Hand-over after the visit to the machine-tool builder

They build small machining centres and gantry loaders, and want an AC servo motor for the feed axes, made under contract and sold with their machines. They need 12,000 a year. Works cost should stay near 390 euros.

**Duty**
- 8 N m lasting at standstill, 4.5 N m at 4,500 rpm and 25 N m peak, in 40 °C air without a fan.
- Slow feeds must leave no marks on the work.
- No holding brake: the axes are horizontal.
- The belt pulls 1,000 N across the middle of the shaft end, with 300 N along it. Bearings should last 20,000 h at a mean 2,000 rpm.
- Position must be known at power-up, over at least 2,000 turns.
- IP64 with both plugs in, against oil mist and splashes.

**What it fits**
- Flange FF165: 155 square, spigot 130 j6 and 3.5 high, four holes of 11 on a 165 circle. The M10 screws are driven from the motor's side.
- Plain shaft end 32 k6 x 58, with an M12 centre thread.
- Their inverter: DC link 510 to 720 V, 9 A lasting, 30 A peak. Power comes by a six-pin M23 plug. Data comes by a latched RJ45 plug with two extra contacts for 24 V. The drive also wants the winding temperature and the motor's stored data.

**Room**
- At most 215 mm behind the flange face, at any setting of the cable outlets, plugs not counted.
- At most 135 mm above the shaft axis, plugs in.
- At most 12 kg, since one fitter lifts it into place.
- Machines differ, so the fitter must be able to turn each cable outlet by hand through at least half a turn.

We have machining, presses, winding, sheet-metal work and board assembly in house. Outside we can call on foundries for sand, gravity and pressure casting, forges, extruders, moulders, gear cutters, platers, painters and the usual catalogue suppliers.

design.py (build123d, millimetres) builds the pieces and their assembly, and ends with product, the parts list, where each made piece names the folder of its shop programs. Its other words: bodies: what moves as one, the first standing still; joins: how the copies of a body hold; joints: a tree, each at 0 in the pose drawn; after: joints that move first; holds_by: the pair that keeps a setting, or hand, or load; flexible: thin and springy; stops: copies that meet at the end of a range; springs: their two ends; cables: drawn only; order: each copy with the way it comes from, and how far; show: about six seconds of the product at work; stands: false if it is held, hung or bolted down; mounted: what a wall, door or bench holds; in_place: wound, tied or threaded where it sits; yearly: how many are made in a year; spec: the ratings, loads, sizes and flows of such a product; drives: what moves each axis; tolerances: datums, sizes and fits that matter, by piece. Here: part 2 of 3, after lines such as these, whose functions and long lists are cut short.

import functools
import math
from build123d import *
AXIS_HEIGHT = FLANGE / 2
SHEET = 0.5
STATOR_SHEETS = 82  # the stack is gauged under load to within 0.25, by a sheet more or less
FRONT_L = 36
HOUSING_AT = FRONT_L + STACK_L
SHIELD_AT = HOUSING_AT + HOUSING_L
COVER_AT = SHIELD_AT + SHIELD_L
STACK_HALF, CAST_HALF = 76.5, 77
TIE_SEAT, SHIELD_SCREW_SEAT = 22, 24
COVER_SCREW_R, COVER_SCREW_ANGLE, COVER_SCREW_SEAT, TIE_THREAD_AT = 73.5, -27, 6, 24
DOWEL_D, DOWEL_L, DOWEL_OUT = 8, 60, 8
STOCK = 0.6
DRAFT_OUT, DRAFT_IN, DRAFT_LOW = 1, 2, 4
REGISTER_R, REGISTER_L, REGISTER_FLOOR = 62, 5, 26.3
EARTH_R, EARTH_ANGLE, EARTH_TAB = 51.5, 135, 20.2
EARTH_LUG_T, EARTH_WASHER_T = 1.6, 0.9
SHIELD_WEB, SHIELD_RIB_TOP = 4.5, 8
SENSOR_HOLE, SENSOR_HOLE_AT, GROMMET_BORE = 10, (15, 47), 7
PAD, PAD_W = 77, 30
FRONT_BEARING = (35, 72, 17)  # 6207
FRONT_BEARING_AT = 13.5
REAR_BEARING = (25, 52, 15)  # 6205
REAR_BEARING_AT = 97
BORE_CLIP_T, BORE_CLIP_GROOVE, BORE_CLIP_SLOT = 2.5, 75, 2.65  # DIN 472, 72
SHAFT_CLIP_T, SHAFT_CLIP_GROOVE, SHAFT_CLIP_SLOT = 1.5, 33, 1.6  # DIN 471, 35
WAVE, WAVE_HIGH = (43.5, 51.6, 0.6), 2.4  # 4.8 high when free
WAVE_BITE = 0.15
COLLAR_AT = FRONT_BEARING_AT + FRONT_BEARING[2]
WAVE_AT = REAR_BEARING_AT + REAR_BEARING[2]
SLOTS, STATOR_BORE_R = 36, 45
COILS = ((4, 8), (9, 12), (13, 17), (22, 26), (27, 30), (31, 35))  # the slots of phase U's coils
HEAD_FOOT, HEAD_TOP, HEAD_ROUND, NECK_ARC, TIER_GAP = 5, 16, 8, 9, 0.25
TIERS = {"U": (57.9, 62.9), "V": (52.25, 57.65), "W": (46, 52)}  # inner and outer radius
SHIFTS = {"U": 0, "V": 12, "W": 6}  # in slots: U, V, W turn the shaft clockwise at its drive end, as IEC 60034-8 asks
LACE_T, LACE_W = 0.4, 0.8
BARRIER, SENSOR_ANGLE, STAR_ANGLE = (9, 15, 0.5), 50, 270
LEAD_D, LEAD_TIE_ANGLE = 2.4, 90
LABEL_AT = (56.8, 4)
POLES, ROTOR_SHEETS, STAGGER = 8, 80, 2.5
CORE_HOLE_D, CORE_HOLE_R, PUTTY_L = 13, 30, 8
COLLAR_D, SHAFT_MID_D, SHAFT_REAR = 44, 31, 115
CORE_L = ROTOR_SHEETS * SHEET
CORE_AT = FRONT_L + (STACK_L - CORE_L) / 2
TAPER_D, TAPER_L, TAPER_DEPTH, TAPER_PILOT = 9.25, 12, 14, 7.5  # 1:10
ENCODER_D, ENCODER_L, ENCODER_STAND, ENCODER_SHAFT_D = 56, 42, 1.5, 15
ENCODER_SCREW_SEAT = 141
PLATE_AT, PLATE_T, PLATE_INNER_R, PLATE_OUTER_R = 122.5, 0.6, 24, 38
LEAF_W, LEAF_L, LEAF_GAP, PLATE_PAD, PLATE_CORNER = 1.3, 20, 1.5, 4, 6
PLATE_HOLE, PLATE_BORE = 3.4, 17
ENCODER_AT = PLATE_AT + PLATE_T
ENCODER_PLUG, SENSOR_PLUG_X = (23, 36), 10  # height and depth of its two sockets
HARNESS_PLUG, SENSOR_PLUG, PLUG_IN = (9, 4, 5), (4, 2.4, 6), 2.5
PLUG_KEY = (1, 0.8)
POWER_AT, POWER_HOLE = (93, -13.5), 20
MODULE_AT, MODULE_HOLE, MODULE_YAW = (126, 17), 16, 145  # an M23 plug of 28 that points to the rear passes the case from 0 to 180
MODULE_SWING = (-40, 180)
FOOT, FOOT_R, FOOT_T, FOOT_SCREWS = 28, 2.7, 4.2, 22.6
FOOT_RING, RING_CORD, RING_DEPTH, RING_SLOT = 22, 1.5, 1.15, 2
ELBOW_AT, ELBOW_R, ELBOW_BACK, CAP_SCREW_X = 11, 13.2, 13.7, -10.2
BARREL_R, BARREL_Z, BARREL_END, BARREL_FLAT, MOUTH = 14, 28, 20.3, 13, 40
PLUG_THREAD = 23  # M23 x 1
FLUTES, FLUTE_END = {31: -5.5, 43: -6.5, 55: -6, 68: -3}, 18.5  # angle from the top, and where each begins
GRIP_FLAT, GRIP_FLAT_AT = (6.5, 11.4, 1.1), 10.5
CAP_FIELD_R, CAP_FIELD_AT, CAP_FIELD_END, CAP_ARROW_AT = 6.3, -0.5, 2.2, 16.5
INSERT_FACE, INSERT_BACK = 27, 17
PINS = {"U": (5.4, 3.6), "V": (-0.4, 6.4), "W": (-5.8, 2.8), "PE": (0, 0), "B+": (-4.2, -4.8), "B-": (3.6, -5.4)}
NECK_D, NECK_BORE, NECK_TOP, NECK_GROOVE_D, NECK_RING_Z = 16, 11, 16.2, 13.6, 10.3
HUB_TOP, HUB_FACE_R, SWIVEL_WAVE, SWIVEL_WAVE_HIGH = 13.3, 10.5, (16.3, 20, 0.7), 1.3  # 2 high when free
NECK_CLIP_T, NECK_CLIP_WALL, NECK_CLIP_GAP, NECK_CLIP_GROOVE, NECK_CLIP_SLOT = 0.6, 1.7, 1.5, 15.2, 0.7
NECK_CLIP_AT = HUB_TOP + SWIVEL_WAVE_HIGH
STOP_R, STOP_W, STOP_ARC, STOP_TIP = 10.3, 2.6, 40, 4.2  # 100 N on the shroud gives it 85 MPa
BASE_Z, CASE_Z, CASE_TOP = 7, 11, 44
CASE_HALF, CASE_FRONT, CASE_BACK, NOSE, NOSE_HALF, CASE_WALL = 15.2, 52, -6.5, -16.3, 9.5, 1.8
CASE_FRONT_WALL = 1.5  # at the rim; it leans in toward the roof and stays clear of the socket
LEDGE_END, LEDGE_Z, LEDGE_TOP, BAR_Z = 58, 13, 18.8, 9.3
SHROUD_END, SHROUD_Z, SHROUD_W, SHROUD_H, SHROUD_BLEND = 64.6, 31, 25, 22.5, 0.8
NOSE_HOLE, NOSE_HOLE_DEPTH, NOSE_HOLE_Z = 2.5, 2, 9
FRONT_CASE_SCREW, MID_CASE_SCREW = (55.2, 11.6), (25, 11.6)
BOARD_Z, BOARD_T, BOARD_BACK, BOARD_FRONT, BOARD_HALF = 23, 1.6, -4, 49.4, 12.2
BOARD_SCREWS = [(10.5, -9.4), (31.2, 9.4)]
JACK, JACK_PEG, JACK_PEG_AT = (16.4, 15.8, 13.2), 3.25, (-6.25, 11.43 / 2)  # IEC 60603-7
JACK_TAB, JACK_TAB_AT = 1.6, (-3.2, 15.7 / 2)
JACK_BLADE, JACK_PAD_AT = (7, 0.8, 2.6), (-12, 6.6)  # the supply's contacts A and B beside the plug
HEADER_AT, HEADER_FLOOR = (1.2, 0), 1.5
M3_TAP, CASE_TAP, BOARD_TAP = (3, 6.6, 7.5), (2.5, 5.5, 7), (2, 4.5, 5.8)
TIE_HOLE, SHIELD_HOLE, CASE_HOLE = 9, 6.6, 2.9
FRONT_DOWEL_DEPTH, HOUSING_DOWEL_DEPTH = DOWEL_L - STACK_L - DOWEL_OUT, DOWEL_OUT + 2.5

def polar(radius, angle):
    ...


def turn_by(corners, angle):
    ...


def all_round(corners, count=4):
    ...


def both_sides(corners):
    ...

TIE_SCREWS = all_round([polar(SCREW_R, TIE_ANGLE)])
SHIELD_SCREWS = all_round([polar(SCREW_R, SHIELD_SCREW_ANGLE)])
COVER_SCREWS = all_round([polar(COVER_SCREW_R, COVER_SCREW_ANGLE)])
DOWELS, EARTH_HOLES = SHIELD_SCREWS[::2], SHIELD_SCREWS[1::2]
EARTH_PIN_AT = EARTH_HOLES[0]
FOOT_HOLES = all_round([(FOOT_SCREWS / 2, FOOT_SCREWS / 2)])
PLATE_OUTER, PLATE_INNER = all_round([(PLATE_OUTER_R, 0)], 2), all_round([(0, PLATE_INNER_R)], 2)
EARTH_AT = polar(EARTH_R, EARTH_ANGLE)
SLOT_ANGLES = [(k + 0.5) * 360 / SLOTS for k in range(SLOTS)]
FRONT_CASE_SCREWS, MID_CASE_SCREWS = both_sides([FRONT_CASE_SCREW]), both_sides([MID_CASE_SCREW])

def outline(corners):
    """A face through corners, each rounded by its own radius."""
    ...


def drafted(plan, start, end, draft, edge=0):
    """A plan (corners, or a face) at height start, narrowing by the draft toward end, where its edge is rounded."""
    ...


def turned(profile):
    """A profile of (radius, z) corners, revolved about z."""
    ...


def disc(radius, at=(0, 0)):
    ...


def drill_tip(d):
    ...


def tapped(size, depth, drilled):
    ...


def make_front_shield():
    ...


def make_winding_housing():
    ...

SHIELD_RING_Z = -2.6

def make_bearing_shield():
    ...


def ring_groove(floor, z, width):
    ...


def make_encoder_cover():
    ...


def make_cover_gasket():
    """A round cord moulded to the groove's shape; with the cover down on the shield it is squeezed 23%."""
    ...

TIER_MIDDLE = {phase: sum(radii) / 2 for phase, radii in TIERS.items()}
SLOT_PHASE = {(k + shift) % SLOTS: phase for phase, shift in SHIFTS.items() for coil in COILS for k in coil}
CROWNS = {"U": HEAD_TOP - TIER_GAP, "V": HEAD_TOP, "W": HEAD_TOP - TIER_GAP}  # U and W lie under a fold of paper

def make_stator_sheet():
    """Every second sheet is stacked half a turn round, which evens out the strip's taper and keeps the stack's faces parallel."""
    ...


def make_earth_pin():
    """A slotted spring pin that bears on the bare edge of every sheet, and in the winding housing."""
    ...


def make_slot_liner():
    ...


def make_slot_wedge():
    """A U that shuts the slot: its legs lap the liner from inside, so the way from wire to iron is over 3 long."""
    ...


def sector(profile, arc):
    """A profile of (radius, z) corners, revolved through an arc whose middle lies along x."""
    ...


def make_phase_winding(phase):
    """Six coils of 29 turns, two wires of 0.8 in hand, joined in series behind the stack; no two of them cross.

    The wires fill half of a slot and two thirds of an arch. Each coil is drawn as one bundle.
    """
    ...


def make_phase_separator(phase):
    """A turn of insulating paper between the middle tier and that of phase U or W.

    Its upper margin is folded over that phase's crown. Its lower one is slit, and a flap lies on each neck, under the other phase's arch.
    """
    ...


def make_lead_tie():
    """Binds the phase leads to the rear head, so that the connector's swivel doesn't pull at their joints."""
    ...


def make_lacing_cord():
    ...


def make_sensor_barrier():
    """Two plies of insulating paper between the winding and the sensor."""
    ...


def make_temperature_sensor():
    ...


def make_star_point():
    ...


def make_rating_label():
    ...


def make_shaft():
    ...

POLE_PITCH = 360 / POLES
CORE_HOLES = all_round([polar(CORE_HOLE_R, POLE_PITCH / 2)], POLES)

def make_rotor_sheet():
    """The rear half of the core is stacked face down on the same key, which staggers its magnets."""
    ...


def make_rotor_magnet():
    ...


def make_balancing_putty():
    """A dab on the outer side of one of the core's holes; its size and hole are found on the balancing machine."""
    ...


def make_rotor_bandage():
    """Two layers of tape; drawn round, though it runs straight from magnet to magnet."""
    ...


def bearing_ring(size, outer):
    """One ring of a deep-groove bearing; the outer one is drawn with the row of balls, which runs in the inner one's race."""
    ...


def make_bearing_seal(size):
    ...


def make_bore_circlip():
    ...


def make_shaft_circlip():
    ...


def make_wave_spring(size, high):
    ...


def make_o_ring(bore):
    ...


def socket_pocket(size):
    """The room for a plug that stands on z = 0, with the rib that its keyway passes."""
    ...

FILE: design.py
ENCODER_SOCKETS = [Pos(x, ENCODER_PLUG[0] - PLUG_IN, ENCODER_PLUG[1]) * Rot(-90, 0, 0) for x in (0, SENSOR_PLUG_X)]


def make_encoder_body():
    r, bore = ENCODER_D / 2, ENCODER_SHAFT_D / 2 + 0.05
    with BuildPart() as body:
        add(turned([(bore, ENCODER_STAND), (r, ENCODER_STAND, 0.5), (r, 9), (r - 1, 9), (r - 1, 11), (r, 11), (r - 0.5, ENCODER_L, 2), (6, ENCODER_L), (6, 30.05), (bore + 2, 30.05), (bore + 2, 24.95), (bore, 24.95)]))
        with Locations(*PLATE_INNER):
            Cylinder(3.5, ENCODER_STAND, align=(Align.CENTER, Align.CENTER, Align.MIN))
            Cylinder(3 / 2, 2 * M3_TAP[2], mode=Mode.SUBTRACT)
        with Locations((0, ENCODER_PLUG[0], ENCODER_PLUG[1] - 5)):
            Box(2 * r, r, r, align=(Align.CENTER, Align.MIN, Align.MIN), mode=Mode.SUBTRACT)
        for place, size in zip(ENCODER_SOCKETS, (HARNESS_PLUG, SENSOR_PLUG)):
            with Locations(place):
                add(socket_pocket(size), mode=Mode.SUBTRACT)
    return body.part


def make_encoder_shaft():
    r, mouth, seat = ENCODER_SHAFT_D / 2, SHAFT_REAR - ENCODER_AT, ENCODER_SCREW_SEAT - ENCODER_AT
    return turned([(2.65, mouth - TAPER_L), (TAPER_D / 2 - TAPER_L / 20, mouth - TAPER_L), (TAPER_D / 2 + 0.15, mouth + 3), (r, mouth + 3), (r, 25), (r + 1.9, 25), (r + 1.9, 30), (4.6, 30), (4.6, seat), (2.65, seat)])


LEAF_END = PLATE_PAD + LEAF_L


def leaf_slot(radius):
    """Frees the pad at that radius along x, and the leaf on each side of it."""
    edge, inside = radius - LEAF_W / 2, radius - PLATE_PAD
    return both_sides([(inside, PLATE_PAD, 2), (edge, PLATE_PAD, 1), (edge, LEAF_END, 0.7), (edge - LEAF_GAP, LEAF_END, 0.7), (inside - LEAF_GAP, PLATE_PAD + LEAF_GAP, 3)])


def plate_outline():
    outer, inner, corner = PLATE_OUTER_R + LEAF_W / 2, PLATE_INNER_R + LEAF_W / 2, LEAF_END + PLATE_CORNER
    quarter = [(PLATE_OUTER_R + PLATE_PAD, PLATE_PAD, 2), (outer, PLATE_PAD, 1), (outer, corner, 3), (LEAF_END, corner, 3), (LEAF_END, inner, 1), (PLATE_PAD, inner, 1), (PLATE_PAD, PLATE_INNER_R + PLATE_PAD, 2)]
    return both_sides(quarter + [(-x, y, r) for x, y, r in reversed(quarter)])


PLATE_SLOTS = [turn_by(leaf_slot(radius), 90 * k) for k, radius in enumerate((PLATE_OUTER_R, PLATE_INNER_R) * 2)]


def make_torque_plate():
    """A stiff middle on two crossed sets of straight leaves: 8800 N m a radian (1670 Hz), but 120 N/mm across and 13 along the axis."""
    with BuildPart() as plate:
        with BuildSketch():
            add(outline(plate_outline()))
            add([outline(slot) for slot in PLATE_SLOTS], mode=Mode.SUBTRACT)
            Circle(PLATE_BORE / 2, mode=Mode.SUBTRACT)
            with Locations(*PLATE_OUTER, *PLATE_INNER):
                Circle(PLATE_HOLE / 2, mode=Mode.SUBTRACT)
        extrude(amount=PLATE_T)
    return plate.part


def make_plug(size):
    """A crimp housing with a keyway along one side, off its middle."""
    with BuildPart() as plug:
        Box(*size, align=(Align.CENTER, Align.CENTER, Align.MIN))
        with Locations((size[0] / 4, size[1] / 2)):
            Box(*PLUG_KEY, size[2], align=(Align.CENTER, Align.MAX, Align.MIN), mode=Mode.SUBTRACT)
    return plug.part


def make_sensor_grommet():
    """The sensor's lead passes it with its plug on."""
    r, bore, long = SENSOR_HOLE / 2, GROMMET_BORE / 2, SHIELD_WEB + STOCK
    return turned([(bore, -long), (r - long * math.tan(math.radians(DRAFT_LOW + 1)), -long), (r, 0), (r + 1.5, 0), (r + 1.5, 1.5, 0.6), (bore, 1.5, 0.6)])


def make_lead_sleeve(hole):
    r, start, end = hole / 2, -6, -0.4
    return turned([(r - 0.8, start), (r - 0.05, start), (r - 0.05, end), (r - 0.8, end)])


def make_earth_terminal():
    wide, thick, end, tube, barrel = 8, EARTH_LUG_T, 14, 4.2, 7
    with BuildPart() as lug:
        with BuildSketch():
            Circle(wide / 2)
            with Locations((wide / 4, 0)):
                Rectangle(wide / 2 + 0.2, wide)
            Circle(4.3 / 2, mode=Mode.SUBTRACT)
        extrude(amount=thick)
        with BuildSketch(Plane.YZ.offset(wide / 2)):
            with Locations((0, thick / 2)):
                RectangleRounded(wide, thick, 0.2 * thick)
        with BuildSketch(Plane.YZ.offset(end - barrel)):
            with Locations((0, tube / 2)):
                RectangleRounded(tube, tube, tube / 2 - 0.02)
        loft()
        with Locations(Plane.YZ.offset(end - barrel / 2) * Pos(0, tube / 2)):
            Cylinder(tube / 2, barrel)
            Cylinder(1.3, barrel, mode=Mode.SUBTRACT)
    return lug.part


# ================================================================ Power connector
FOOT_OUTLINE = all_round([(FOOT / 2, FOOT / 2, FOOT_R)])
FOOT_GROOVE_R = (FOOT_RING + RING_CORD) / 2


def foot_plate(top):
    """The square foot of connector and module: it rises as a cone between the four screw seats."""
    with BuildPart() as foot:
        add(drafted(FOOT_OUTLINE, 0, top, 3))
        add(turned([(0, 0), (FOOT, 0), (FOOT, FOOT_T), (FOOT / 2 + 3.5, FOOT_T), (ELBOW_R, top), (0, top)]), mode=Mode.INTERSECT)
        with Locations(*FOOT_HOLES):
            add(drafted(disc(3.3), top + 1, FOOT_T, 3), mode=Mode.SUBTRACT)
    return foot.part


def foot_groove():
    return turned([(FOOT_GROOVE_R + side * RING_SLOT / 2, z) for side, z in ((-1, -1), (1, -1), (1, RING_DEPTH), (-1, RING_DEPTH))])


def make_connector_foot():
    with BuildPart() as foot:
        add(foot_plate(ELBOW_AT - 2))
        add(turned([(0, 1), (ELBOW_R - 0.6, 1), (ELBOW_R - 0.6, ELBOW_AT - 0.1), (11, ELBOW_AT - 0.1), (11, ELBOW_AT + 3), (11.8, ELBOW_AT + 3), (11.8, ELBOW_AT + 5), (0, ELBOW_AT + 5)]))
        with Locations(Rot(0, 0, 238) * Pos(ELBOW_R - 0.6, 0, FOOT_T)):  # stop lug
            Box(1.6, 3.2, ELBOW_AT - 0.1 - FOOT_T, align=(Align.CENTER, Align.CENTER, Align.MIN))
        Hole(19 / 2)
        with Locations(*FOOT_HOLES):
            Hole(3.4 / 2)
        add(foot_groove(), mode=Mode.SUBTRACT)
    return foot.part


MITRE = [(-20, BARREL_Z + 8), (-11.5, BARREL_Z + 8), (-9.5, BARREL_Z + 5.6), (-6, BARREL_Z + 5.6), (BARREL_R + 4, BARREL_Z - BARREL_R - 4)]


@functools.cache
def connector_shell():
    """Column and barrel as one hollow body; the mitre parts it into elbow and cap."""
    along = Plane.YZ * Pos(0, BARREL_Z)
    back = both_sides([(0, ELBOW_R), (-5.8, ELBOW_R, 2), (-7.2, 10.9, 1), (-10.2, 8.2, 1), (-12.2, 5.6, 1), (-ELBOW_BACK, 4.8, 1)])
    with BuildPart() as shell:
        extrude(Pos(0, 0, ELBOW_AT) * outline(back), amount=BARREL_Z + BARREL_R - ELBOW_AT)
        extrude(Plane.XZ * outline([(-ELBOW_BACK + 1, ELBOW_AT), (1, ELBOW_AT), (1, BARREL_Z), (-6, ELBOW_AT + 6)]), amount=FOOT, both=True, mode=Mode.SUBTRACT)
        with Locations((0, 0, ELBOW_AT)):
            Cylinder(ELBOW_R - 0.1, BARREL_Z - ELBOW_AT, align=(Align.CENTER, Align.CENTER, Align.MIN))
        with BuildSketch(Plane.YZ):
            with Locations((0, BARREL_Z)):
                Circle(BARREL_R)
            Rectangle(FOOT + 2, BARREL_Z, align=(Align.CENTER, Align.MIN))
        extrude(amount=FOOT, both=True, mode=Mode.INTERSECT)
        with Locations(along):
            add(turned([(0, -5), (BARREL_R, -5), (BARREL_R, BARREL_END - 0.6), (BARREL_R - 1, BARREL_END), (11, BARREL_END), (11, BARREL_END + 2.5), (11.7, BARREL_END + 2.5), (11.7, BARREL_END + 4),
                        (PLUG_THREAD / 2, BARREL_END + 4), (PLUG_THREAD / 2, MOUTH - 6.5), (11.1, MOUTH - 6), (11.1, MOUTH, 0.6), (0, MOUTH)]))
            with Locations(*[(0, 0, BARREL_END + 5 + k) for k in range(9)]):
                add(turned([(10.95, 0), (11.8, -0.42), (11.8, 0.42)]), mode=Mode.SUBTRACT)
            with PolarLocations(12, 6, 30):  # lanes of the quick lock through the thread
                with Locations((0, 0, BARREL_END + 11)):
                    Box(2.1, 2.6, 13.6, mode=Mode.SUBTRACT)
            with PolarLocations(0, 2):  # lugs behind the thread
                add(sector([(10.5, BARREL_END + 0.9), (12.2, BARREL_END + 0.9), (12.2, BARREL_END + 2.4), (10.5, BARREL_END + 2.4)], 56))
            for angle, start in FLUTES.items():  # grip flutes
                with Locations(*[polar(BARREL_R + 0.55, 90 + side * angle) for side in (-1, 1)]):
                    add(turned([(0, start), (1, start, 0.9), (1, FLUTE_END), (0, FLUTE_END)]), mode=Mode.SUBTRACT)
        with BuildSketch(*[Plane((GRIP_FLAT_AT, side * (BARREL_R - GRIP_FLAT[2]), BARREL_Z), (1, 0, 0), (0, side, 0)) for side in (-1, 1)]):  # spanner flats
            RectangleRounded(*GRIP_FLAT[:2], 2)
        extrude(amount=2, mode=Mode.SUBTRACT)
        top = Plane.XY.offset(BARREL_Z + BARREL_FLAT)
        split(bisect_by=top, keep=Keep.BOTTOM)
        with BuildSketch(top):
            with Locations((CAP_FIELD_AT, 0)):
                Circle(CAP_FIELD_R)
            split(bisect_by=Plane.YZ.offset(CAP_FIELD_END), keep=Keep.BOTTOM)
            with Locations((CAP_ARROW_AT, 0)):
                RegularPolygon(1.9, 3)
        extrude(amount=-0.3, mode=Mode.SUBTRACT)
        with Locations((-ELBOW_BACK + 0.6, 0, ELBOW_AT - 1)):  # stop lug
            Box(0.8, 2.4, 2)
        add(turned([(0, ELBOW_AT - 3), (11.05, ELBOW_AT - 3), (11.05, ELBOW_AT + 2.95), (11.85, ELBOW_AT + 2.95), (11.85, ELBOW_AT + 5.05), (9.5, ELBOW_AT + 5.05), (9.5, BARREL_Z + 5), (0, BARREL_Z + 5)]), mode=Mode.SUBTRACT)
        with Locations(along):
            add(turned([(0, -5), (9.5, -5), (9.5, INSERT_BACK), (10, INSERT_BACK), (10, MOUTH), (0, MOUTH)]), mode=Mode.SUBTRACT)
        with Locations((CAP_SCREW_X, 0, BARREL_Z + BARREL_FLAT)):
            CounterSinkHole(1.25, 2.9, 6, 90)
    return shell.part


def below_mitre(gap=0):
    with BuildPart() as block:
        extrude(Plane.XZ * outline([*[(x, z - gap) for x, z in MITRE], (MITRE[-1][0], 0), (MITRE[0][0], 0)]), amount=FOOT, both=True)
    return block.part


def make_connector_elbow():
    with BuildPart() as elbow:
        add(connector_shell())
        add(below_mitre(), mode=Mode.INTERSECT)
    return elbow.part


def make_connector_cap():
    with BuildPart() as cap:
        add(connector_shell())
        add(below_mitre(), mode=Mode.SUBTRACT)
    return cap.part


def make_connector_screw():
    with BuildPart() as screw:
        add(turned([(0, -6), (1.25, -6), (1.25, -1.65), (2.7, -0.2), (0, -0.2)]))
        with BuildSketch():
            RegularPolygon(1.1, 6)
        extrude(amount=-1.5, mode=Mode.SUBTRACT)
    return screw.part


def make_connector_insert():
    with BuildPart() as insert:
        add(turned([(0, INSERT_BACK), (10, INSERT_BACK), (10, MOUTH - 0.3), (9, MOUTH - 0.3), (9, INSERT_FACE), (0, INSERT_FACE)]))
        with Locations((0, 8.7, (INSERT_FACE + MOUTH - 1) / 2)):  # key
            Box(2, 1.4, MOUTH - 1 - INSERT_FACE)
        with Locations(*PINS.values()):
            Hole(3 / 2)
    return insert.part


def make_connector_pin():
    return turned([(0, INSERT_BACK - 1), (1.5, INSERT_BACK - 1), (1.5, INSERT_FACE), (1, INSERT_FACE), (1, MOUTH - 2, 0.9), (0, MOUTH - 2)])


# ================================================================ Sensor module
NECK_R = NECK_D / 2 - 0.025
NECK = [(0, NECK_TOP), (NECK_R - 0.3, NECK_TOP), (NECK_R, NECK_TOP - 0.5), (NECK_R, BASE_Z, 0.3), (ELBOW_R + 2, BASE_Z)]
NECK_CLIP_GROOVE_AT = NECK_CLIP_AT + NECK_CLIP_T - NECK_CLIP_SLOT


def stop_arc(start, end, wide):
    """The place that the base's stop lug takes as the module turns from start to end."""
    with BuildSketch() as arc:
        SlotArc(Edge.make_circle(STOP_R, start_angle=start - STOP_ARC / 2, end_angle=end + STOP_ARC / 2), wide)
    return arc.face()


@functools.cache
def module_foot_casting():
    top, play = BASE_Z + STOCK / 2, 0.25
    short = math.degrees(play / STOP_R)
    with BuildPart() as foot:
        add(foot_plate(top))
        add(drafted(disc(NECK_R + STOCK), top, NECK_TOP, 1.5))
        add(turned([(0, 0), (NECK_BORE / 2 + 2.8, 0), (NECK_BORE / 2 + 0.4, 3.5, 2), (NECK_BORE / 2, NECK_TOP), (0, NECK_TOP)]), mode=Mode.SUBTRACT)
        slot = stop_arc(MODULE_SWING[0] + short, MODULE_SWING[1] - short, STOP_W + 2 * play)
        add(drafted(slot, top, STOP_TIP - 0.4, DRAFT_IN), mode=Mode.SUBTRACT)  # ends the swivel's travel
        add(foot_groove(), mode=Mode.SUBTRACT)
        with Locations(*FOOT_HOLES):
            add(drafted(disc(3.6 / 2), 0, FOOT_T, 2), mode=Mode.SUBTRACT)
    return foot.part


def make_module_foot():
    with BuildPart() as foot:
        add(module_foot_casting())
        add(turned([*NECK, (NECK[-1][0], NECK_TOP + 1), (0, NECK_TOP + 1)]), mode=Mode.SUBTRACT)  # neck
        add(ring_groove(NECK_CLIP_GROOVE / 2, NECK_CLIP_GROOVE_AT + NECK_CLIP_SLOT / 2, NECK_CLIP_SLOT), mode=Mode.SUBTRACT)
        add(ring_groove(NECK_GROOVE_D / 2, NECK_RING_Z, RING_SLOT), mode=Mode.SUBTRACT)
    return foot.part


def make_swivel_ring():
    """A retaining ring of flat wire, without lugs; its gap lies over a trough of the spring."""
    inner, outer = NECK_CLIP_GROOVE / 2, NECK_CLIP_GROOVE / 2 + NECK_CLIP_WALL
    with BuildPart() as ring:
        add(turned([(inner, 0), (outer, 0), (outer, NECK_CLIP_T), (inner, NECK_CLIP_T)]))
        Box(NECK_D, NECK_CLIP_GAP, NECK_CLIP_T, align=(Align.MAX, Align.CENTER, Align.MIN), mode=Mode.SUBTRACT)
    return ring.part


def case_outline(wall=0, front=CASE_FRONT, corner=1.4):
    """The module in plan: a box with a rounded nose, notched for a driver on the foot's screws."""
    half, nose = CASE_HALF - wall, NOSE_HALF - wall
    return both_sides([(front, half, corner), (CASE_BACK + wall, half, corner), (CASE_BACK + wall - 0.3, nose + 0.5, 2.5), (NOSE + 2.6 + 0.8 * wall, nose, corner + 0.2), (NOSE - 0.9 + wall, 0, 14 - wall)])


@functools.cache
def module_base_casting():
    with BuildPart() as base:
        add(drafted(case_outline(front=CASE_FRONT + 0.3), CASE_Z, BASE_Z, 2))
        bar = both_sides([(LEDGE_END, CASE_HALF - 0.4, 2.5), (CASE_FRONT + 0.2, CASE_HALF - 0.4, 0.5)])
        add(drafted(bar, CASE_Z, LEDGE_Z, 3))
        add(drafted(both_sides([bar[0], (CASE_FRONT - 2, CASE_HALF - 0.4, 0.5)]), CASE_Z, BAR_Z, 3))
        add(drafted(disc(NECK_D / 2 + 2.2), CASE_Z, HUB_TOP + STOCK, DRAFT_LOW))  # hub
        for at in BOARD_SCREWS:  # posts of the board
            add(drafted(disc(2.8, at), CASE_Z, BOARD_Z, 2))
        add(turned([(0, BASE_Z), (NECK_D / 2 + 0.5, BASE_Z), (NECK_D / 2 - 0.3, BASE_Z + 1), (NECK_D / 2 - 0.6, HUB_TOP + STOCK), (0, HUB_TOP + STOCK)]), mode=Mode.SUBTRACT)  # cored with its lead-in
        add(drafted(stop_arc(0, 0, STOP_W), BASE_Z, STOP_TIP, DRAFT_IN))  # stop lug
    return base.part


def make_module_base():
    with BuildPart() as base:
        add(module_base_casting())
        Hole(NECK_D / 2, CASE_TOP)
        with Locations((0, 0, HUB_TOP)):  # the seat of the swivel's spring
            Cylinder(HUB_FACE_R, 2 * STOCK, align=(Align.CENTER, Align.CENTER, Align.MIN), mode=Mode.SUBTRACT)
        with Locations(*FRONT_CASE_SCREWS, *MID_CASE_SCREWS):
            Hole(CASE_HOLE / 2, CASE_TOP)
        with Locations(*[Pos(*p, BOARD_Z) for p in BOARD_SCREWS]):
            add(tapped(*BOARD_TAP), mode=Mode.SUBTRACT)
        with Locations(Pos(NOSE, 0, NOSE_HOLE_Z) * Rot(0, -90, 0)):
            add(turned([(0, 1), (NOSE_HOLE / 2, 1), (NOSE_HOLE / 2, -NOSE_HOLE_DEPTH), (0, -NOSE_HOLE_DEPTH - drill_tip(NOSE_HOLE))]), mode=Mode.SUBTRACT)
    return base.part


def shroud_outline(side=0, roof=0):
    w, h = SHROUD_W / 2 - side, SHROUD_H / 2 - roof
    return [(-w + 5, -h, 4), (w - 5, -h, 4), (w, -h + 5, 6), (w, h - 5, 8), (w - 1.6, h, 1), (-w + 1.6, h, 1), (-w, h - 5, 8), (-w, -h + 5, 6)]


SHROUD_PLANE = Plane.YZ * Pos(0, SHROUD_Z)
LATCH_AT, LATCH_W, LATCH_DEPTH = (60.7, SHROUD_Z), 3.4, 0.9
CASE_PANEL = (22.5, 35, 11, 0.3)


def case_body():
    """The case's outside, without its shroud and ledge."""
    with BuildPart() as body:
        add(drafted(case_outline(), CASE_Z, CASE_TOP, DRAFT_OUT, 0.7))
        with BuildSketch(Plane.XZ):  # the nose leans in toward the top
            with BuildLine():
                lean = ThreePointArc((NOSE - 0.3, CASE_Z + 5), (NOSE + 0.5, CASE_TOP - 13), (NOSE + 2.5, CASE_TOP + 1))
                Polyline(lean @ 1, (NOSE - 3, CASE_TOP + 1), (NOSE - 3, CASE_Z + 5), lean @ 0)
            make_face()
        extrude(amount=CASE_HALF, both=True, mode=Mode.SUBTRACT)
    return body.part


def case_room():
    with BuildPart() as room:
        add(drafted(case_outline(CASE_WALL, CASE_FRONT - CASE_FRONT_WALL, 2), CASE_Z, CASE_TOP - 2, 1.4, 1))
        extrude(Plane.XZ * outline([(NOSE, CASE_Z + 8), (NOSE + 4.6, CASE_TOP), (NOSE, CASE_TOP)]), amount=CASE_HALF, both=True, mode=Mode.SUBTRACT)
        x, y = MID_CASE_SCREW
        for side in (-1, 1):  # screw bosses, thickening toward the roof
            add(drafted([(x - 3.4, side * (y - 3.3), 3.2), (x + 3.4, side * (y - 3.3), 3.2), (x + 3.4, side * (y + 6), 1.2), (x - 3.4, side * (y + 6), 1.2)], CASE_TOP, CASE_Z, 1.4), mode=Mode.SUBTRACT)
    return room.part


def shroud_mouth():
    """The room for the plug, and the window in front of the socket."""
    with BuildPart() as mouth:
        with Locations(SHROUD_PLANE):
            add(drafted(shroud_outline(2, 1.6), SHROUD_END, CASE_FRONT + 0.5, 2.5))
            add(drafted(all_round([(7.4, -7, 1), (7.4, 7, 1)], 2), CASE_FRONT + 0.5, CASE_FRONT - 3.5, 3))
    return mouth.part


def latch_recess(side):
    with BuildPart() as recess:
        with Locations(Pos(LATCH_AT[0], 0, LATCH_AT[1]) * Rot(-90 * side, 0, 0)):
            add(drafted(all_round([(LATCH_W / 2, LATCH_W / 2, 0.5)]), SHROUD_W / 2, SHROUD_W / 2 - 0.25 - LATCH_DEPTH, DRAFT_OUT))
    return recess.part


@functools.cache
def module_case_casting():
    with BuildPart() as case:
        add(case_body())
        with Locations(SHROUD_PLANE):
            add(drafted(shroud_outline(), CASE_FRONT - 1.2, SHROUD_END, 1.4))
        front = case.faces().filter_by(lambda face: face.inner_wires())[0]
        fillet(front.inner_wires()[0].edges(), SHROUD_BLEND)
        ledge = both_sides([(LEDGE_END, CASE_HALF - 0.6, 2.5), (CASE_FRONT - 1.5, CASE_HALF - 0.3)])
        extrude(Pos(0, 0, LEDGE_Z) * outline(ledge), amount=LEDGE_TOP - LEDGE_Z)
        extrude(Plane.XZ * outline([(CASE_FRONT, LEDGE_TOP), (LEDGE_END + 1, LEDGE_TOP - 0.3), (LEDGE_END + 1, LEDGE_TOP + 0.1)]), amount=CASE_HALF, both=True, mode=Mode.SUBTRACT)
        add(case_room(), mode=Mode.SUBTRACT)
        add(shroud_mouth(), mode=Mode.SUBTRACT)
        for side in (-1, 1):
            add(latch_recess(side), mode=Mode.SUBTRACT)
        x, long, wide, deep = CASE_PANEL
        add(drafted(both_sides([(x + long / 2, wide / 2, 0.6), (x - long / 2, wide / 2, 0.6)]), CASE_TOP, CASE_TOP - deep, 20), mode=Mode.SUBTRACT)
    return case.part


def make_module_case():
    with BuildPart() as case:
        add(module_case_casting())
        with Locations(*[Pos(*p, CASE_Z) * Rot(180, 0, 0) for p in MID_CASE_SCREWS]):
            add(tapped(*CASE_TAP), mode=Mode.SUBTRACT)
        with Locations(*[Pos(*p, (LEDGE_Z + LEDGE_TOP) / 2) for p in FRONT_CASE_SCREWS]):
            Cylinder(2.5 / 2, LEDGE_TOP - LEDGE_Z + 0.2, mode=Mode.SUBTRACT)
    return case.part


NOTCH_X, NOTCH_HALF, NOTCH_Y = MID_CASE_SCREW[0], 3.5, 8.2
BOARD_OUTLINE = both_sides([(BOARD_FRONT, BOARD_HALF, 1.5), (NOTCH_X + NOTCH_HALF, BOARD_HALF, 0.5), (NOTCH_X + NOTCH_HALF, NOTCH_Y, 2.5), (NOTCH_X - NOTCH_HALF, NOTCH_Y, 2.5),
                            (NOTCH_X - NOTCH_HALF, BOARD_HALF, 0.5), (BOARD_BACK, BOARD_HALF, 2)])
BOARD_HOLE = 2.2
JACK_PEGS, JACK_TABS = (both_sides([(BOARD_FRONT + x, y)]) for x, y in (JACK_PEG_AT, JACK_TAB_AT))


def make_interface_board():
    with BuildPart() as board:
        with BuildSketch():
            add(outline(BOARD_OUTLINE))
            with Locations(*BOARD_SCREWS):
                Circle(BOARD_HOLE / 2, mode=Mode.SUBTRACT)
            with Locations(*JACK_PEGS):
                Circle(JACK_PEG / 2, mode=Mode.SUBTRACT)
            with Locations(*JACK_TABS):
                Circle(JACK_TAB / 2, mode=Mode.SUBTRACT)
        extrude(amount=BOARD_T)
    return board.part


def make_signal_socket():
    """RJ45 to IEC 60603-7, with a supply contact on each side as DRIVE-CLiQ has them; its mouth is at x = 0."""
    with BuildPart() as socket:
        Box(*JACK, align=(Align.MAX, Align.CENTER, Align.MIN))
        with Locations(*both_sides([JACK_PEG_AT])):
            Cylinder(JACK_PEG / 2 - 0.1, 3, align=(Align.CENTER, Align.CENTER, Align.MAX))
        with Locations((0, 0, 5.2)):
            Box(25, 11.9, 7, mode=Mode.SUBTRACT)
        with Locations((0, 0, 9.6)):
            Box(25, 6.2, 2, mode=Mode.SUBTRACT)
            Box(25, 4, 5, mode=Mode.SUBTRACT)
        with Locations(*[(0, side * (JACK[1] / 2 - 1), 5.2) for side in (-1, 1)]):
            Box(*JACK_BLADE, align=(Align.MAX, Align.CENTER, Align.CENTER), mode=Mode.SUBTRACT)
    return socket.part

def make_harness_header():
    with BuildPart() as header:
        Box(HARNESS_PLUG[0] + 1.4, HARNESS_PLUG[1] + 1.4, HEADER_FLOOR + PLUG_IN, align=(Align.CENTER, Align.CENTER, Align.MIN))
        with Locations((0, 0, HEADER_FLOOR)):
            add(socket_pocket(HARNESS_PLUG), mode=Mode.SUBTRACT)
    return header.part


# ================================================================ Screws and pins
def cap_screw(d, length):
    """ISO 4762."""
    head, key = {3: (5.5, 2.5), 5: (8.5, 4), 6: (10, 5), 8: (13, 6)}[d]
    tip = min(0.12 * d, 0.6)
    with BuildPart() as screw:
        add(turned([(0, -length), (d / 2 - tip, -length), (d / 2, tip - length), (d / 2, 0), (head / 2, 0), (head / 2, d, 0.1 * d), (0, d)]))
        with BuildSketch(Plane.XY.offset(d)):
            RegularPolygon(key / 2, 6, major_radius=False)
        extrude(amount=-0.55 * d, mode=Mode.SUBTRACT)
    return screw.part


def pan_screw(d, length):
    """ISO 7045's head, with a six-lobe recess."""
    head, high = {2: (4, 1.6), 2.5: (5, 2.1), 3: (5.6, 2.4)}[d]
    tip = 0.12 * d
    with BuildPart() as screw:
        add(turned([(0, -length), (d / 2 - tip, -length), (d / 2, tip - length), (d / 2, 0), (head / 2, 0), (head / 2, high, 0.5 * high), (0, high)]))
        with BuildSketch(Plane.XY.offset(high)):
            RegularPolygon(0.48 * d, 3)
            RegularPolygon(0.48 * d, 3, rotation=60)
        extrude(amount=-0.55 * high, mode=Mode.SUBTRACT)
    return screw.part


def make_earth_screw():
    """ISO 7380 M4 x 8."""
    with BuildPart() as screw:
        add(turned([(0, -8), (1.5, -8), (2, -7.5), (2, 0), (3.8, 0), (3.8, 0.4), (2.9, 1.7, 4), (1.6, 2.2), (0, 2.2)]))
        with BuildSketch(Plane.XY.offset(2.2)):
            RegularPolygon(2.5 / 2, 6, major_radius=False)
        extrude(amount=-1.3, mode=Mode.SUBTRACT)
    return screw.part


def make_earth_spring_washer():
    outer, wide = 7.6, 1.5
    with BuildPart() as washer:
        Cylinder(outer / 2, EARTH_WASHER_T, align=(Align.CENTER, Align.CENTER, Align.MIN))
        Hole(outer / 2 - wide)
        with Locations(Pos(outer / 2, 0, EARTH_WASHER_T / 2) * Rot(30, 0, 0)):  # split
            Box(outer / 2, 0.3, 4 * EARTH_WASHER_T, mode=Mode.SUBTRACT)
    return washer.part


def make_dowel_pin():
    r = DOWEL_D / 2
    return turned([(0, 0), (r - 0.8, 0), (r, 0.8), (r, DOWEL_L - 0.8), (r - 0.8, DOWEL_L), (0, DOWEL_L)])


# ================================================================ Places
def at(x, y=0, z=0, turn=0):
    """On the shaft's axis, x behind the flange face, and (y, z) off it."""
    return Plane.YZ.location * Pos(y, z + AXIS_HEIGHT, x) * Rot(0, 0, turn)


def on_heads(phase):
    """On the front and on the rear winding head; the front copy is turned over about the middle of one of that phase's short coils."""
    return [at(FRONT_L, turn=sum(SLOT_ANGLES[k + SHIFTS[phase]] for k in COILS[1])) * FLIP, at(HOUSING_AT)]


FLIP = Rot(180, 0, 0)
POWER = Pos(*POWER_AT, AXIS_HEIGHT + PAD)
MODULE_FOOT = Pos(*MODULE_AT, AXIS_HEIGHT + PAD)
MODULE = MODULE_FOOT * Rot(0, 0, MODULE_YAW)
BARREL = POWER * Plane.YZ.location * Pos(0, BARREL_Z)
HEAD_BACK = HOUSING_AT + HEAD_TOP
BARRIER_PLACE, STAR_PLACE = (at(HEAD_BACK, *polar(TIER_MIDDLE["V"], a), a) for a in (SENSOR_ANGLE, STAR_ANGLE))
SENSOR_PLACE = BARRIER_PLACE * Pos(0, 0, BARRIER[2])
EARTH_PLACE = at(HOUSING_AT + REGISTER_FLOOR, *EARTH_AT, EARTH_ANGLE - 90)
ENCODER_PLUG_PLACE, SENSOR_PLUG_PLACE = (at(ENCODER_AT) * socket for socket in ENCODER_SOCKETS)
HEADER_PLACE = MODULE * Pos(*HEADER_AT, BOARD_Z) * Rot(180, 0, 90)

if __name__ == "__main__":
    stator_sheet, rotor_sheet, liner, wedge, magnet = make_stator_sheet(), make_rotor_sheet(), make_slot_liner(), make_slot_wedge(), make_rotor_magnet()
    inner_separator, outer_separator, lacing, seal = make_phase_separator("W"), make_phase_separator("U"), make_lacing_cord(), make_bearing_seal(FRONT_BEARING)
    tie_screw, shield_screw, cover_screw, plate_screw = cap_screw(8, 90), cap_screw(6, 35), cap_screw(5, 16), cap_screw(3, 6)
    foot_screw, case_screw, board_screw = pan_screw(3, 10), pan_screw(2.5, 8), pan_screw(2, 5)
    dowel, pin, plug, foot_ring = make_dowel_pin(), make_connector_pin(), make_plug(HARNESS_PLUG), make_o_ring(FOOT_RING)
    heads, putty = [at(FRONT_L) * FLIP, at(HOUSING_AT)], make_balancing_putty()
    assembly = Compound(children=[
        at(0) * make_front_shield(),  # Front shield-1
        *[at(FRONT_L + k * SHEET, turn=180 * (k % 2)) * stator_sheet for k in range(STATOR_SHEETS)],  # Stator sheet
        at(FRONT_L, *EARTH_PIN_AT) * make_earth_pin(),  # Earth pin-1
        *[at(FRONT_L, turn=a) * liner for a in SLOT_ANGLES],  # Slot liner
        *[at(FRONT_L, turn=a) * wedge for a in SLOT_ANGLES],  # Slot wedge
        at(FRONT_L) * make_phase_winding("U"),  # Stator winding U-1
        at(FRONT_L) * make_phase_winding("V"),  # Stator winding V-1
        at(FRONT_L) * make_phase_winding("W"),  # Stator winding W-1
        *[place * inner_separator for place in on_heads("W")],  # Inner phase separator
        *[place * outer_separator for place in on_heads("U")],  # Outer phase separator
        *[place * lacing for place in heads],  # Lacing cord
        at(HOUSING_AT, turn=LEAD_TIE_ANGLE) * make_lead_tie(),  # Lead tie-1
        BARRIER_PLACE * make_sensor_barrier(),  # Sensor barrier-1
        SENSOR_PLACE * make_temperature_sensor(),  # Temperature sensor-1
        STAR_PLACE * make_star_point(),  # Star point crimp-1
        Pos(*LABEL_AT, AXIS_HEIGHT + STACK_HALF) * Rot(0, 0, 90) * make_rating_label(),  # Rating label-1
        *[at(FRONT_L - FRONT_DOWEL_DEPTH, *p) * dowel for p in DOWELS],  # Dowel pin
        at(HOUSING_AT) * make_winding_housing(),  # Winding housing-1
        *[at(HOUSING_AT + TIE_SEAT, *p) * tie_screw for p in TIE_SCREWS],  # Tie screw
        EARTH_PLACE * make_earth_terminal(),  # Earth terminal-1
        EARTH_PLACE * Pos(0, 0, EARTH_LUG_T) * make_earth_spring_washer(),  # Earth spring washer-1
        EARTH_PLACE * Pos(0, 0, EARTH_LUG_T + EARTH_WASHER_T) * make_earth_screw(),  # Earth screw-1
        POWER * make_lead_sleeve(POWER_HOLE),  # Lead sleeve-1
        MODULE_FOOT * make_lead_sleeve(MODULE_HOLE),  # Harness sleeve-1
        at(SHIELD_AT) * make_bearing_shield(),  # Bearing shield-1
        at(SHIELD_AT + SHIELD_WEB, *SENSOR_HOLE_AT) * make_sensor_grommet(),  # Sensor grommet-1
        SENSOR_PLUG_PLACE * make_plug(SENSOR_PLUG),  # Sensor plug-1
        at(SHIELD_AT + SHIELD_RING_Z) * make_o_ring(2 * (REGISTER_R - RING_DEPTH) - 0.2),  # Shield O-ring-1
        *[at(SHIELD_AT + SHIELD_SCREW_SEAT, *p) * shield_screw for p in SHIELD_SCREWS],  # Shield screw
        at(COVER_AT + RING_DEPTH / 2) * make_cover_gasket(),  # Cover gasket-1
        at(COVER_AT) * make_encoder_cover(),  # Encoder cover-1
        *[at(COVER_AT + COVER_SCREW_SEAT, *p) * cover_screw for p in COVER_SCREWS],  # Cover screw
        at(0) * make_shaft(),  # Shaft-1
        *[(at(CORE_AT + k * SHEET) if k < ROTOR_SHEETS / 2 else at(CORE_AT + (k + 1) * SHEET) * FLIP) * rotor_sheet for k in range(ROTOR_SHEETS)],  # Rotor sheet
        *[at(CORE_AT + row * CORE_L / 2, turn=POLE_PITCH * (k + 0.5) + (row - 0.5) * STAGGER) * magnet for row in (0, 1) for k in range(POLES)],  # Rotor magnet
        at(CORE_AT) * make_rotor_bandage(),  # Rotor bandage-1
        *[at(CORE_AT + x, *CORE_HOLES[0], POLE_PITCH / 2) * putty for x in (PUTTY_L / 2, CORE_L - PUTTY_L / 2)],  # Balancing putty
        at(FRONT_BEARING_AT) * bearing_ring(FRONT_BEARING, False),  # Front bearing inner ring-1
        at(FRONT_BEARING_AT) * bearing_ring(FRONT_BEARING, True),  # Front bearing outer ring-1
        *[place * seal for place in (at(FRONT_BEARING_AT), at(COLLAR_AT) * FLIP)],  # Front bearing seal
        at(FRONT_BEARING_AT - BORE_CLIP_T, turn=-135) * make_bore_circlip(),  # Bore circlip-1
        at(FRONT_BEARING_AT - SHAFT_CLIP_T, turn=45) * make_shaft_circlip(),  # Shaft circlip-1
        at(REAR_BEARING_AT) * bearing_ring(REAR_BEARING, False),  # Rear bearing inner ring-1
        at(REAR_BEARING_AT) * bearing_ring(REAR_BEARING, True),  # Rear bearing outer ring-1
        at(WAVE_AT) * make_wave_spring(WAVE, WAVE_HIGH),  # Wave spring-1
        at(ENCODER_AT) * make_encoder_body(),  # Encoder body-1
        at(ENCODER_AT) * make_encoder_shaft(),  # Encoder shaft-1
        at(ENCODER_SCREW_SEAT) * cap_screw(5, 50),  # Encoder screw-1
        at(PLATE_AT) * make_torque_plate(),  # Torque plate-1
        *[place * plate_screw for place in [at(PLATE_AT, *p) * FLIP for p in PLATE_INNER] + [at(ENCODER_AT, *p) for p in PLATE_OUTER]],  # Plate screw
        *[place * plug for place in (ENCODER_PLUG_PLACE, HEADER_PLACE * Pos(0, 0, HEADER_FLOOR))],  # Harness plug
        POWER * make_connector_foot(),  # Connector foot-1
        POWER * make_connector_elbow(),  # Connector elbow-1
        POWER * make_connector_cap(),  # Connector cap-1
        POWER * Pos(CAP_SCREW_X, 0, BARREL_Z + BARREL_FLAT) * make_connector_screw(),  # Connector cap fixing-1
        BARREL * make_connector_insert(),  # Connector insert-1
        *[BARREL * Pos(*p) * pin for p in PINS.values()],  # Connector pin
        *[place * Pos(0, 0, RING_DEPTH / 2) * foot_ring for place in (POWER, MODULE_FOOT)],  # Foot O-ring
        *[place * Pos(*p, FOOT_T) * foot_screw for place in (POWER, MODULE_FOOT) for p in FOOT_HOLES],  # Foot screw
        MODULE_FOOT * make_module_foot(),  # Module foot-1
        MODULE_FOOT * Pos(0, 0, NECK_RING_Z) * make_o_ring(NECK_GROOVE_D - 0.3),  # Swivel O-ring-1
        MODULE * make_module_base(),  # Module base-1
        MODULE_FOOT * Pos(0, 0, HUB_TOP - WAVE_BITE) * make_wave_spring(SWIVEL_WAVE, SWIVEL_WAVE_HIGH),  # Swivel spring-1
        MODULE_FOOT * Pos(0, 0, NECK_CLIP_AT) * make_swivel_ring(),  # Swivel ring-1
        MODULE * Pos(0, 0, BOARD_Z) * make_interface_board(),  # Interface board-1
        MODULE * Pos(BOARD_FRONT, 0, BOARD_Z + BOARD_T) * make_signal_socket(),  # Signal socket-1
        HEADER_PLACE * make_harness_header(),  # Harness header-1
        *[MODULE * Pos(*p, BOARD_Z + BOARD_T) * board_screw for p in BOARD_SCREWS],  # Board screw
        MODULE * make_module_case(),  # Module case-1
        *[MODULE * place * FLIP * case_screw for place in [Pos(*p, BAR_Z) for p in FRONT_CASE_SCREWS] + [Pos(*p, BASE_Z) for p in MID_CASE_SCREWS]],  # Case screw
    ])


# ================================================================ The product
def copies(piece, count, first=1):
    return [f"{piece}-{k}" for k in range(first, first + count)]


def via(body, place, point, way):
    """A point on a cable's way, given in a piece's own coordinates."""
    start, ahead = (place * Pos(*point)).position, (place * Pos(*point) * Pos(*way)).position
    return [body, [round(v, 2) for v in start], [round(v, 3) for v in (ahead - start).normalized()]]


def phase_lead(phase, lane):
    """Along the top of its tier, under the tie, and up through housing, foot and elbow to its pin."""
    (x, y), radius = PINS[phase], TIER_MIDDLE[phase]
    return [via("frame", at(HOUSING_AT + CROWNS[phase], turn=LEAD_TIE_ANGLE - 14), (radius, 0, LEAD_D / 2), (0, 1, 0)),
            via("frame", at(HEAD_BACK, turn=LEAD_TIE_ANGLE), (radius, 0, LACE_T + LEAD_D / 2), (0, 1, 0)), via("frame", POWER, (*lane, -4), (0, 0, 1)),
            via("power elbow", POWER, (*lane, BARREL_Z + y - 11), (0, 0, 1)), via("power elbow", BARREL, (x, y, INSERT_BACK - 1), (0, 0, 1))]


def star_lead(phase, angle, lane):
    return [via("frame", at(HOUSING_AT + CROWNS[phase], turn=angle), (TIER_MIDDLE[phase], 0, 1), (0, 1, 0.1)), via("frame", STAR_PLACE, (lane, -6.5, 2), (0, 1, 0))]


def sensor_lead(side):
    """Through the shield's grommet, past the torque plate, and down into the encoder."""
    x, y = SENSOR_HOLE_AT
    return [via("frame", SENSOR_PLACE, (side, 6, 1.5), (0, 1, 0.3)), via("frame", at(SHIELD_AT), (x + side, y, -1), (0, 0, 1)), via("frame", at(SHIELD_AT), (x + side, y, SHIELD_WEB + 1), (0, 0, 1)),
            via("frame", at(COVER_AT), (x + 2 + side, y - 7, 0), (0, 0, 1)), via("frame", SENSOR_PLUG_PLACE, (side, -0.3, SENSOR_PLUG[2]), (0, 0, -1))]


FROM_FRONT, FROM_REAR, FROM_ABOVE, FROM_BELOW = [-1, 0, 0], [1, 0, 0], [0, 0, 1], [0, 0, -1]
STATOR, CORE = copies("Stator sheet", STATOR_SHEETS), copies("Rotor sheet", ROTOR_SHEETS)
LINERS, WEDGES, MAGNETS = copies("Slot liner", SLOTS), copies("Slot wedge", SLOTS), copies("Rotor magnet", 2 * POLES)
WINDINGS = {phase: f"Stator winding {phase}-1" for phase in TIERS}
ELBOW = ["Connector elbow-1", "Connector cap-1", "Connector cap fixing-1", "Connector insert-1", *copies("Connector pin", len(PINS))]
FRONT_BEARING_PARTS = ["Front bearing inner ring-1", "Front bearing outer ring-1", *copies("Front bearing seal", 2)]
CONNECTOR = "angled rotatable power connector M23 x 1, 6 pins, 630 V 28 A, IP67"
ENCODER = "absolute multiturn encoder 56 mm, 2048 periods, 4096 turns, EnDat, 5 V 0.7 W, taper shaft 1:10, socket for a temperature sensor"
BEARING_6207 = "deep-groove ball bearing 6207-2RS C3, 35 x 72 x 17"
WIRE = "enamelled copper winding wire 0.8, grade 2, class 200"
PAPER = "aramid insulating paper tape 0.25 x 18"
CAST = {"material": "aluminium A380", "finish": "aluminium"}

product = {
    "name": "AC servo motor, 8 N m, 4500 rpm, with absolute encoder",
    "yearly": 12000,
    "pieces": {
        "Front shield": {"folder": "front_shield", **CAST},
        "Winding housing": {"folder": "winding_housing", **CAST},
        "Bearing shield": {"folder": "bearing_shield", **CAST},
        "Encoder cover": {"folder": "encoder_cover", **CAST},
        "Cover gasket": {"folder": "cover_gasket", "material": "rubber FKM", "finish": "black rubber"},
        "Stator sheet": {"folder": "stator_sheet", "material": "electrical steel M400-50A", "finish": "steel"},
        "Slot liner": {"folder": "slot_liner", "material": "PET", "finish": "white plastic"},
        "Slot wedge": {"folder": "slot_wedge", "material": "PET", "finish": "white plastic"},
        "Rating label": {"folder": "rating_label", "material": "PET", "finish": "#d5dae2 plastic"},
        "Shaft": {"folder": "shaft", "material": "steel C45", "finish": "bright steel"},
        "Rotor sheet": {"folder": "rotor_sheet", "material": "electrical steel M400-50A", "finish": "steel"},
        "Torque plate": {"folder": "torque_plate", "material": "stainless spring steel 301", "finish": "stainless steel", "flexible": True},
        "Module foot": {"folder": "module_foot", "material": "zinc", "finish": "nickel"},
        "Module base": {"folder": "module_base", **CAST},
        "Module case": {"folder": "module_case", **CAST},
        "Interface board": {"folder": "interface_board", "material": "FR4", "finish": "green plastic"},
        **{f"Stator winding {phase}": {"bought": WIRE, "material": "copper", "finish": "copper", "grams": 300} for phase in TIERS},
        "Inner phase separator": {"bought": PAPER, "material": "card", "finish": "#e8dfc0 plastic", "grams": 1},
        "Outer phase separator": {"bought": PAPER, "material": "card", "finish": "#e8dfc0 plastic", "grams": 1},
        "Lacing cord": {"bought": "braided polyester lacing cord 0.8", "material": "fabric", "finish": "white plastic", "grams": 1},
        "Lead tie": {"bought": "braided polyester lacing cord 0.8", "material": "fabric", "finish": "white plastic", "grams": 0.1},
        "Sensor barrier": {"bought": "aramid insulating paper 0.25, folded double", "material": "card", "finish": "#e8dfc0 plastic", "grams": 0.1},
        # Sleeves and barrier are the reinforced insulation that IEC 61800-5-1 asks between the winding and the signal circuit
        "Temperature sensor": {"bought": "silicon temperature sensor KTY84-130, 1000 ohms at 100 C, with PTFE leads, all in two polyester shrink sleeves, tested at 4 kV", "material": "PET", "finish": "black plastic", "grams": 1},
        "Earth pin": {"bought": "slotted spring pin ISO 13337 8 x 50, light duty", "material": "spring steel", "finish": "bright steel", "grams": 6.4},
        "Star point crimp": {"bought": "insulated parallel crimp splice 4 mm2", "material": "copper", "finish": "#e0c020 plastic", "grams": 2},
        "Rotor magnet": {"bought": "sintered NdFeB magnet shell N42UH, R41 x 3 x 20, nickel-plated", "material": "NdFeB", "finish": "nickel", "grams": 10},
        "Rotor bandage": {"bought": "resin-bound glass-fibre banding tape 0.15 x 10", "material": "glass fibre", "finish": "#cdbf86 plastic", "grams": 6},
        "Balancing putty": {"bought": "two-part epoxy balancing putty, class 155", "material": "epoxy resin", "finish": "#3a5fa8 plastic", "grams": 0.5},
        "Front bearing inner ring": {"bought": BEARING_6207, "material": "bearing steel 100Cr6", "finish": "bright steel", "grams": 80},
        "Front bearing outer ring": {"bought": BEARING_6207, "material": "bearing steel 100Cr6", "finish": "bright steel", "grams": 200},
        "Front bearing seal": {"bought": BEARING_6207, "material": "rubber FKM", "finish": "#8a3a2a plastic", "grams": 4},
        "Rear bearing inner ring": {"bought": "BEARING 6205"},  # 2Z C3, greased for life; balls and shields are drawn with the outer ring
        "Rear bearing outer ring": {"bought": "BEARING 6205"},
        "Bore circlip": {"bought": "bore circlip DIN 472 72 x 2.5, groove 75 x 2.65", "material": "spring steel", "finish": "blackened spring steel", "grams": 20},
        "Shaft circlip": {"bought": "shaft circlip DIN 471 35 x 1.5, groove 33 x 1.6", "material": "spring steel", "finish": "blackened spring steel", "grams": 4},
        "Wave spring": {"bought": "wave spring washer for bearing 6205, 51.6 x 43.5 x 0.6, 100 N", "material": "spring steel", "finish": "bright steel", "grams": 2.9, "flexible": True},
        "Encoder body": {"bought": ENCODER, "material": "aluminium", "finish": "dark grey plastic", "grams": 205,
                         "threads": [{"male": False, "d": 3, "pitch": 0.5, "from": [*p, 0], "to": [*p, M3_TAP[2]]} for p in PLATE_INNER]},
        "Encoder shaft": {"bought": ENCODER, "material": "stainless steel 304", "finish": "stainless steel", "grams": 45},
        "Harness plug": {"bought": "keyed crimp plug, 2 x 6 ways at 1.27", "material": "PA6", "finish": "black plastic", "grams": 0.5},
        "Harness header": {"bought": "keyed SMD box header, 2 x 6 ways at 1.27", "material": "PA6", "finish": "black plastic", "grams": 0.5},
        "Signal socket": {"bought": "shielded RJ45 socket with two supply contacts for DRIVE-CLiQ, right-angled, 8 + 2 contacts", "material": "brass", "finish": "nickel", "grams": 5},
        "Earth terminal": {"bought": "bare ring terminal 2.5 mm2, M4", "material": "copper, tinned", "finish": "tin", "grams": 1.2},
        "Lead sleeve": {"bought": "glass-braid insulating sleeve 18 x 0.75", "material": "glass fibre", "finish": "#e8dfc0 plastic", "grams": 0.5},
        "Harness sleeve": {"bought": "glass-braid insulating sleeve 14 x 0.75", "material": "glass fibre", "finish": "#e8dfc0 plastic", "grams": 0.4},
        "Sensor plug": {"bought": "keyed crimp plug, 2 ways at 1.25", "material": "PA6", "finish": "white plastic", "grams": 0.1},
        "Sensor grommet": {"bought": "silicone cable grommet for a hole of 10, bore 7", "material": "silicone", "finish": "black rubber", "grams": 0.4},
        "Connector foot": {"bought": CONNECTOR, "material": "zinc", "finish": "chrome", "grams": 29},
        "Connector elbow": {"bought": CONNECTOR, "material": "zinc", "finish": "chrome", "grams": 27},
        "Connector cap": {"bought": CONNECTOR, "material": "zinc", "finish": "chrome", "grams": 55},
        "Connector cap fixing": {"bought": CONNECTOR, "material": "steel", "finish": "zinc steel", "grams": 0.3},
        "Connector insert": {"bought": CONNECTOR, "material": "PA6", "finish": "#8f2a1e plastic", "grams": 5},
        "Connector pin": {"bought": CONNECTOR, "material": "brass", "finish": "gold", "grams": 1},
        "Shield O-ring": {"bought": "ORING 121.5x1.5", "material": "rubber FKM", "finish": "black rubber"},
        "Foot O-ring": {"bought": "ORING 22x1.5", "material": "rubber FKM", "finish": "black rubber"},
        "Swivel O-ring": {"bought": "ORING 13.3x1.5", "material": "rubber FKM", "finish": "black rubber"},
        "Swivel spring": {"bought": "nested wave spring, two turns of 0.35, 20 x 16.3, free height 2, 95 N at 1.3, stainless", "material": "stainless spring steel 301", "finish": "stainless steel", "grams": 0.6, "flexible": True},
        "Swivel ring": {"bought": "single-turn retaining ring for a shaft of 16, 0.6 x 1.7, groove 15.2 x 0.7, stainless", "material": "stainless spring steel 301", "finish": "stainless steel", "grams": 0.4, "flexible": True},
        "Earth spring washer": {"bought": "spring lock washer M4, DIN 127 B, 4.1 x 7.6 x 0.9", "material": "zinc steel", "finish": "zinc steel", "grams": 0.2},
        "Dowel pin": {"bought": "ISO2338 8x60"},
        # The screws below, but for the earth screw, are set with thread lock. The pan heads are ISO 14583, six-lobe, with the sizes of ISO 7045
        "Tie screw": {"bought": "ISO4762 M8x90", "finish": "zinc steel"},
        "Shield screw": {"bought": "ISO4762 M6x35", "finish": "zinc steel"},
        "Cover screw": {"bought": "ISO4762 M5x16", "finish": "zinc steel"},
        "Encoder screw": {"bought": "ISO4762 M5x50", "finish": "zinc steel"},
        "Plate screw": {"bought": "ISO4762 M3x6", "finish": "zinc steel"},
        "Earth screw": {"bought": "ISO7380 M4x8", "finish": "zinc steel"},
        "Foot screw": {"bought": "ISO7045 M3x10", "finish": "zinc steel"},
        "Case screw": {"bought": "ISO7045 M2.5x8", "finish": "zinc steel"},
        "Board screw": {"bought": "ISO7045 M2x5", "finish": "zinc steel"},
    },
    "bodies": {
        "frame": ["Front shield-1"],
        "rotor": ["Shaft-1", *CORE, *MAGNETS, "Rotor bandage-1", *copies("Balancing putty", 2), "Front bearing inner ring-1", "Rear bearing inner ring-1", "Shaft circlip-1", "Encoder shaft-1", "Encoder screw-1"],
        "power elbow": ELBOW,
        "module": ["Module base-1", "Module case-1", "Interface board-1", "Signal socket-1", "Harness header-1", "Harness plug-2", *copies("Board screw", 2), *copies("Case screw", 4)],
    },
    # The sheets are bonded by their baked varnish; all that lies in the slots and on the heads is set in the impregnating resin.
    # That resin, and the sealant on both faces of the stack and under the module's case, are not drawn
    "joins": [
        *[[a, b, "glue"] for stack in (STATOR, CORE) for a, b in zip(stack, stack[1:])],
        *[[liner, STATOR[0], "glue"] for liner in LINERS],
        *[[piece[k], WINDINGS[SLOT_PHASE[k]], "glue"] for piece in (LINERS, WEDGES) for k in range(SLOTS)],
        *[[f"{piece}-{k}", WINDINGS[phase], how] for piece, phase, how in (("Inner phase separator", "W", "glue"), ("Outer phase separator", "V", "glue"), ("Lacing cord", "U", "tie")) for k in (1, 2)],
        ["Lead tie-1", WINDINGS["U"], "tie"], ["Sensor barrier-1", WINDINGS["V"], "glue"], ["Temperature sensor-1", "Sensor barrier-1", "glue"], ["Star point crimp-1", WINDINGS["V"], "glue"],
        ["Rating label-1", STATOR[STATOR_SHEETS // 2], "glue"],
        *[[pin, "Front shield-1", "press"] for pin in copies("Dowel pin", 2)],  # m6 in H7, drawn at the nominal size
        *[["Earth pin-1", piece, "press"] for piece in (*STATOR, "Winding housing-1")],  # 8.5 when free, drawn as fitted
        *[[sheet, "Shaft-1", "press"] for sheet in CORE],
        ["Balancing putty-1", CORE[1], "glue"], ["Balancing putty-2", CORE[-2], "glue"],
        *[[magnet, CORE[k // POLES * ROTOR_SHEETS // 2 + 1], "glue"] for k, magnet in enumerate(MAGNETS)],
        *[["Rotor bandage-1", magnet, "glue"] for magnet in MAGNETS],
        ["Front bearing inner ring-1", "Shaft-1", "press"], ["Rear bearing inner ring-1", "Shaft-1", "press"],  # k5, drawn at the nominal size
        ["Bore circlip-1", "Front shield-1", "snap"], ["Shaft circlip-1", "Shaft-1", "snap"], ["Swivel ring-1", "Module foot-1", "snap"],
        ["Signal socket-1", "Interface board-1", "solder"], ["Harness header-1", "Interface board-1", "solder"],
        ["Lead sleeve-1", "Winding housing-1", "glue"], ["Harness sleeve-1", "Bearing shield-1", "glue"], ["Sensor grommet-1", "Bearing shield-1", "press"], ["Cover gasket-1", "Encoder cover-1", "glue"],
        ["Harness plug-1", "Encoder body-1", "press"], ["Harness plug-2", "Harness header-1", "press"], ["Sensor plug-1", "Encoder body-1", "press"],  # plugs latch in their sockets
    ],
    "joints": [
        {"name": "rotor", "type": "hinge", "on": "frame", "moves": "rotor", "at": [0, 0, AXIS_HEIGHT], "axis": [1, 0, 0]},
        {"name": "power swivel", "type": "hinge", "on": "frame", "moves": "power elbow", "at": list(POWER.position), "axis": [0, 0, 1], "range": [-270, 0],
         "after": {"module swivel": -MODULE_YAW}, "holds_by": ["Connector foot-1", "Connector elbow-1"]},
        # Under its ring the spring presses the module on the foot's collar with 95 N: 0.6 N m of friction, over three times what a plug and its cable pull.
        {"name": "module swivel", "type": "hinge", "on": "frame", "moves": "module", "at": list(MODULE.position), "axis": [0, 0, 1], "range": [a - MODULE_YAW for a in MODULE_SWING],
         "after": {"power swivel": -90}, "holds_by": ["Swivel spring-1", "Module base-1"]},
    ],
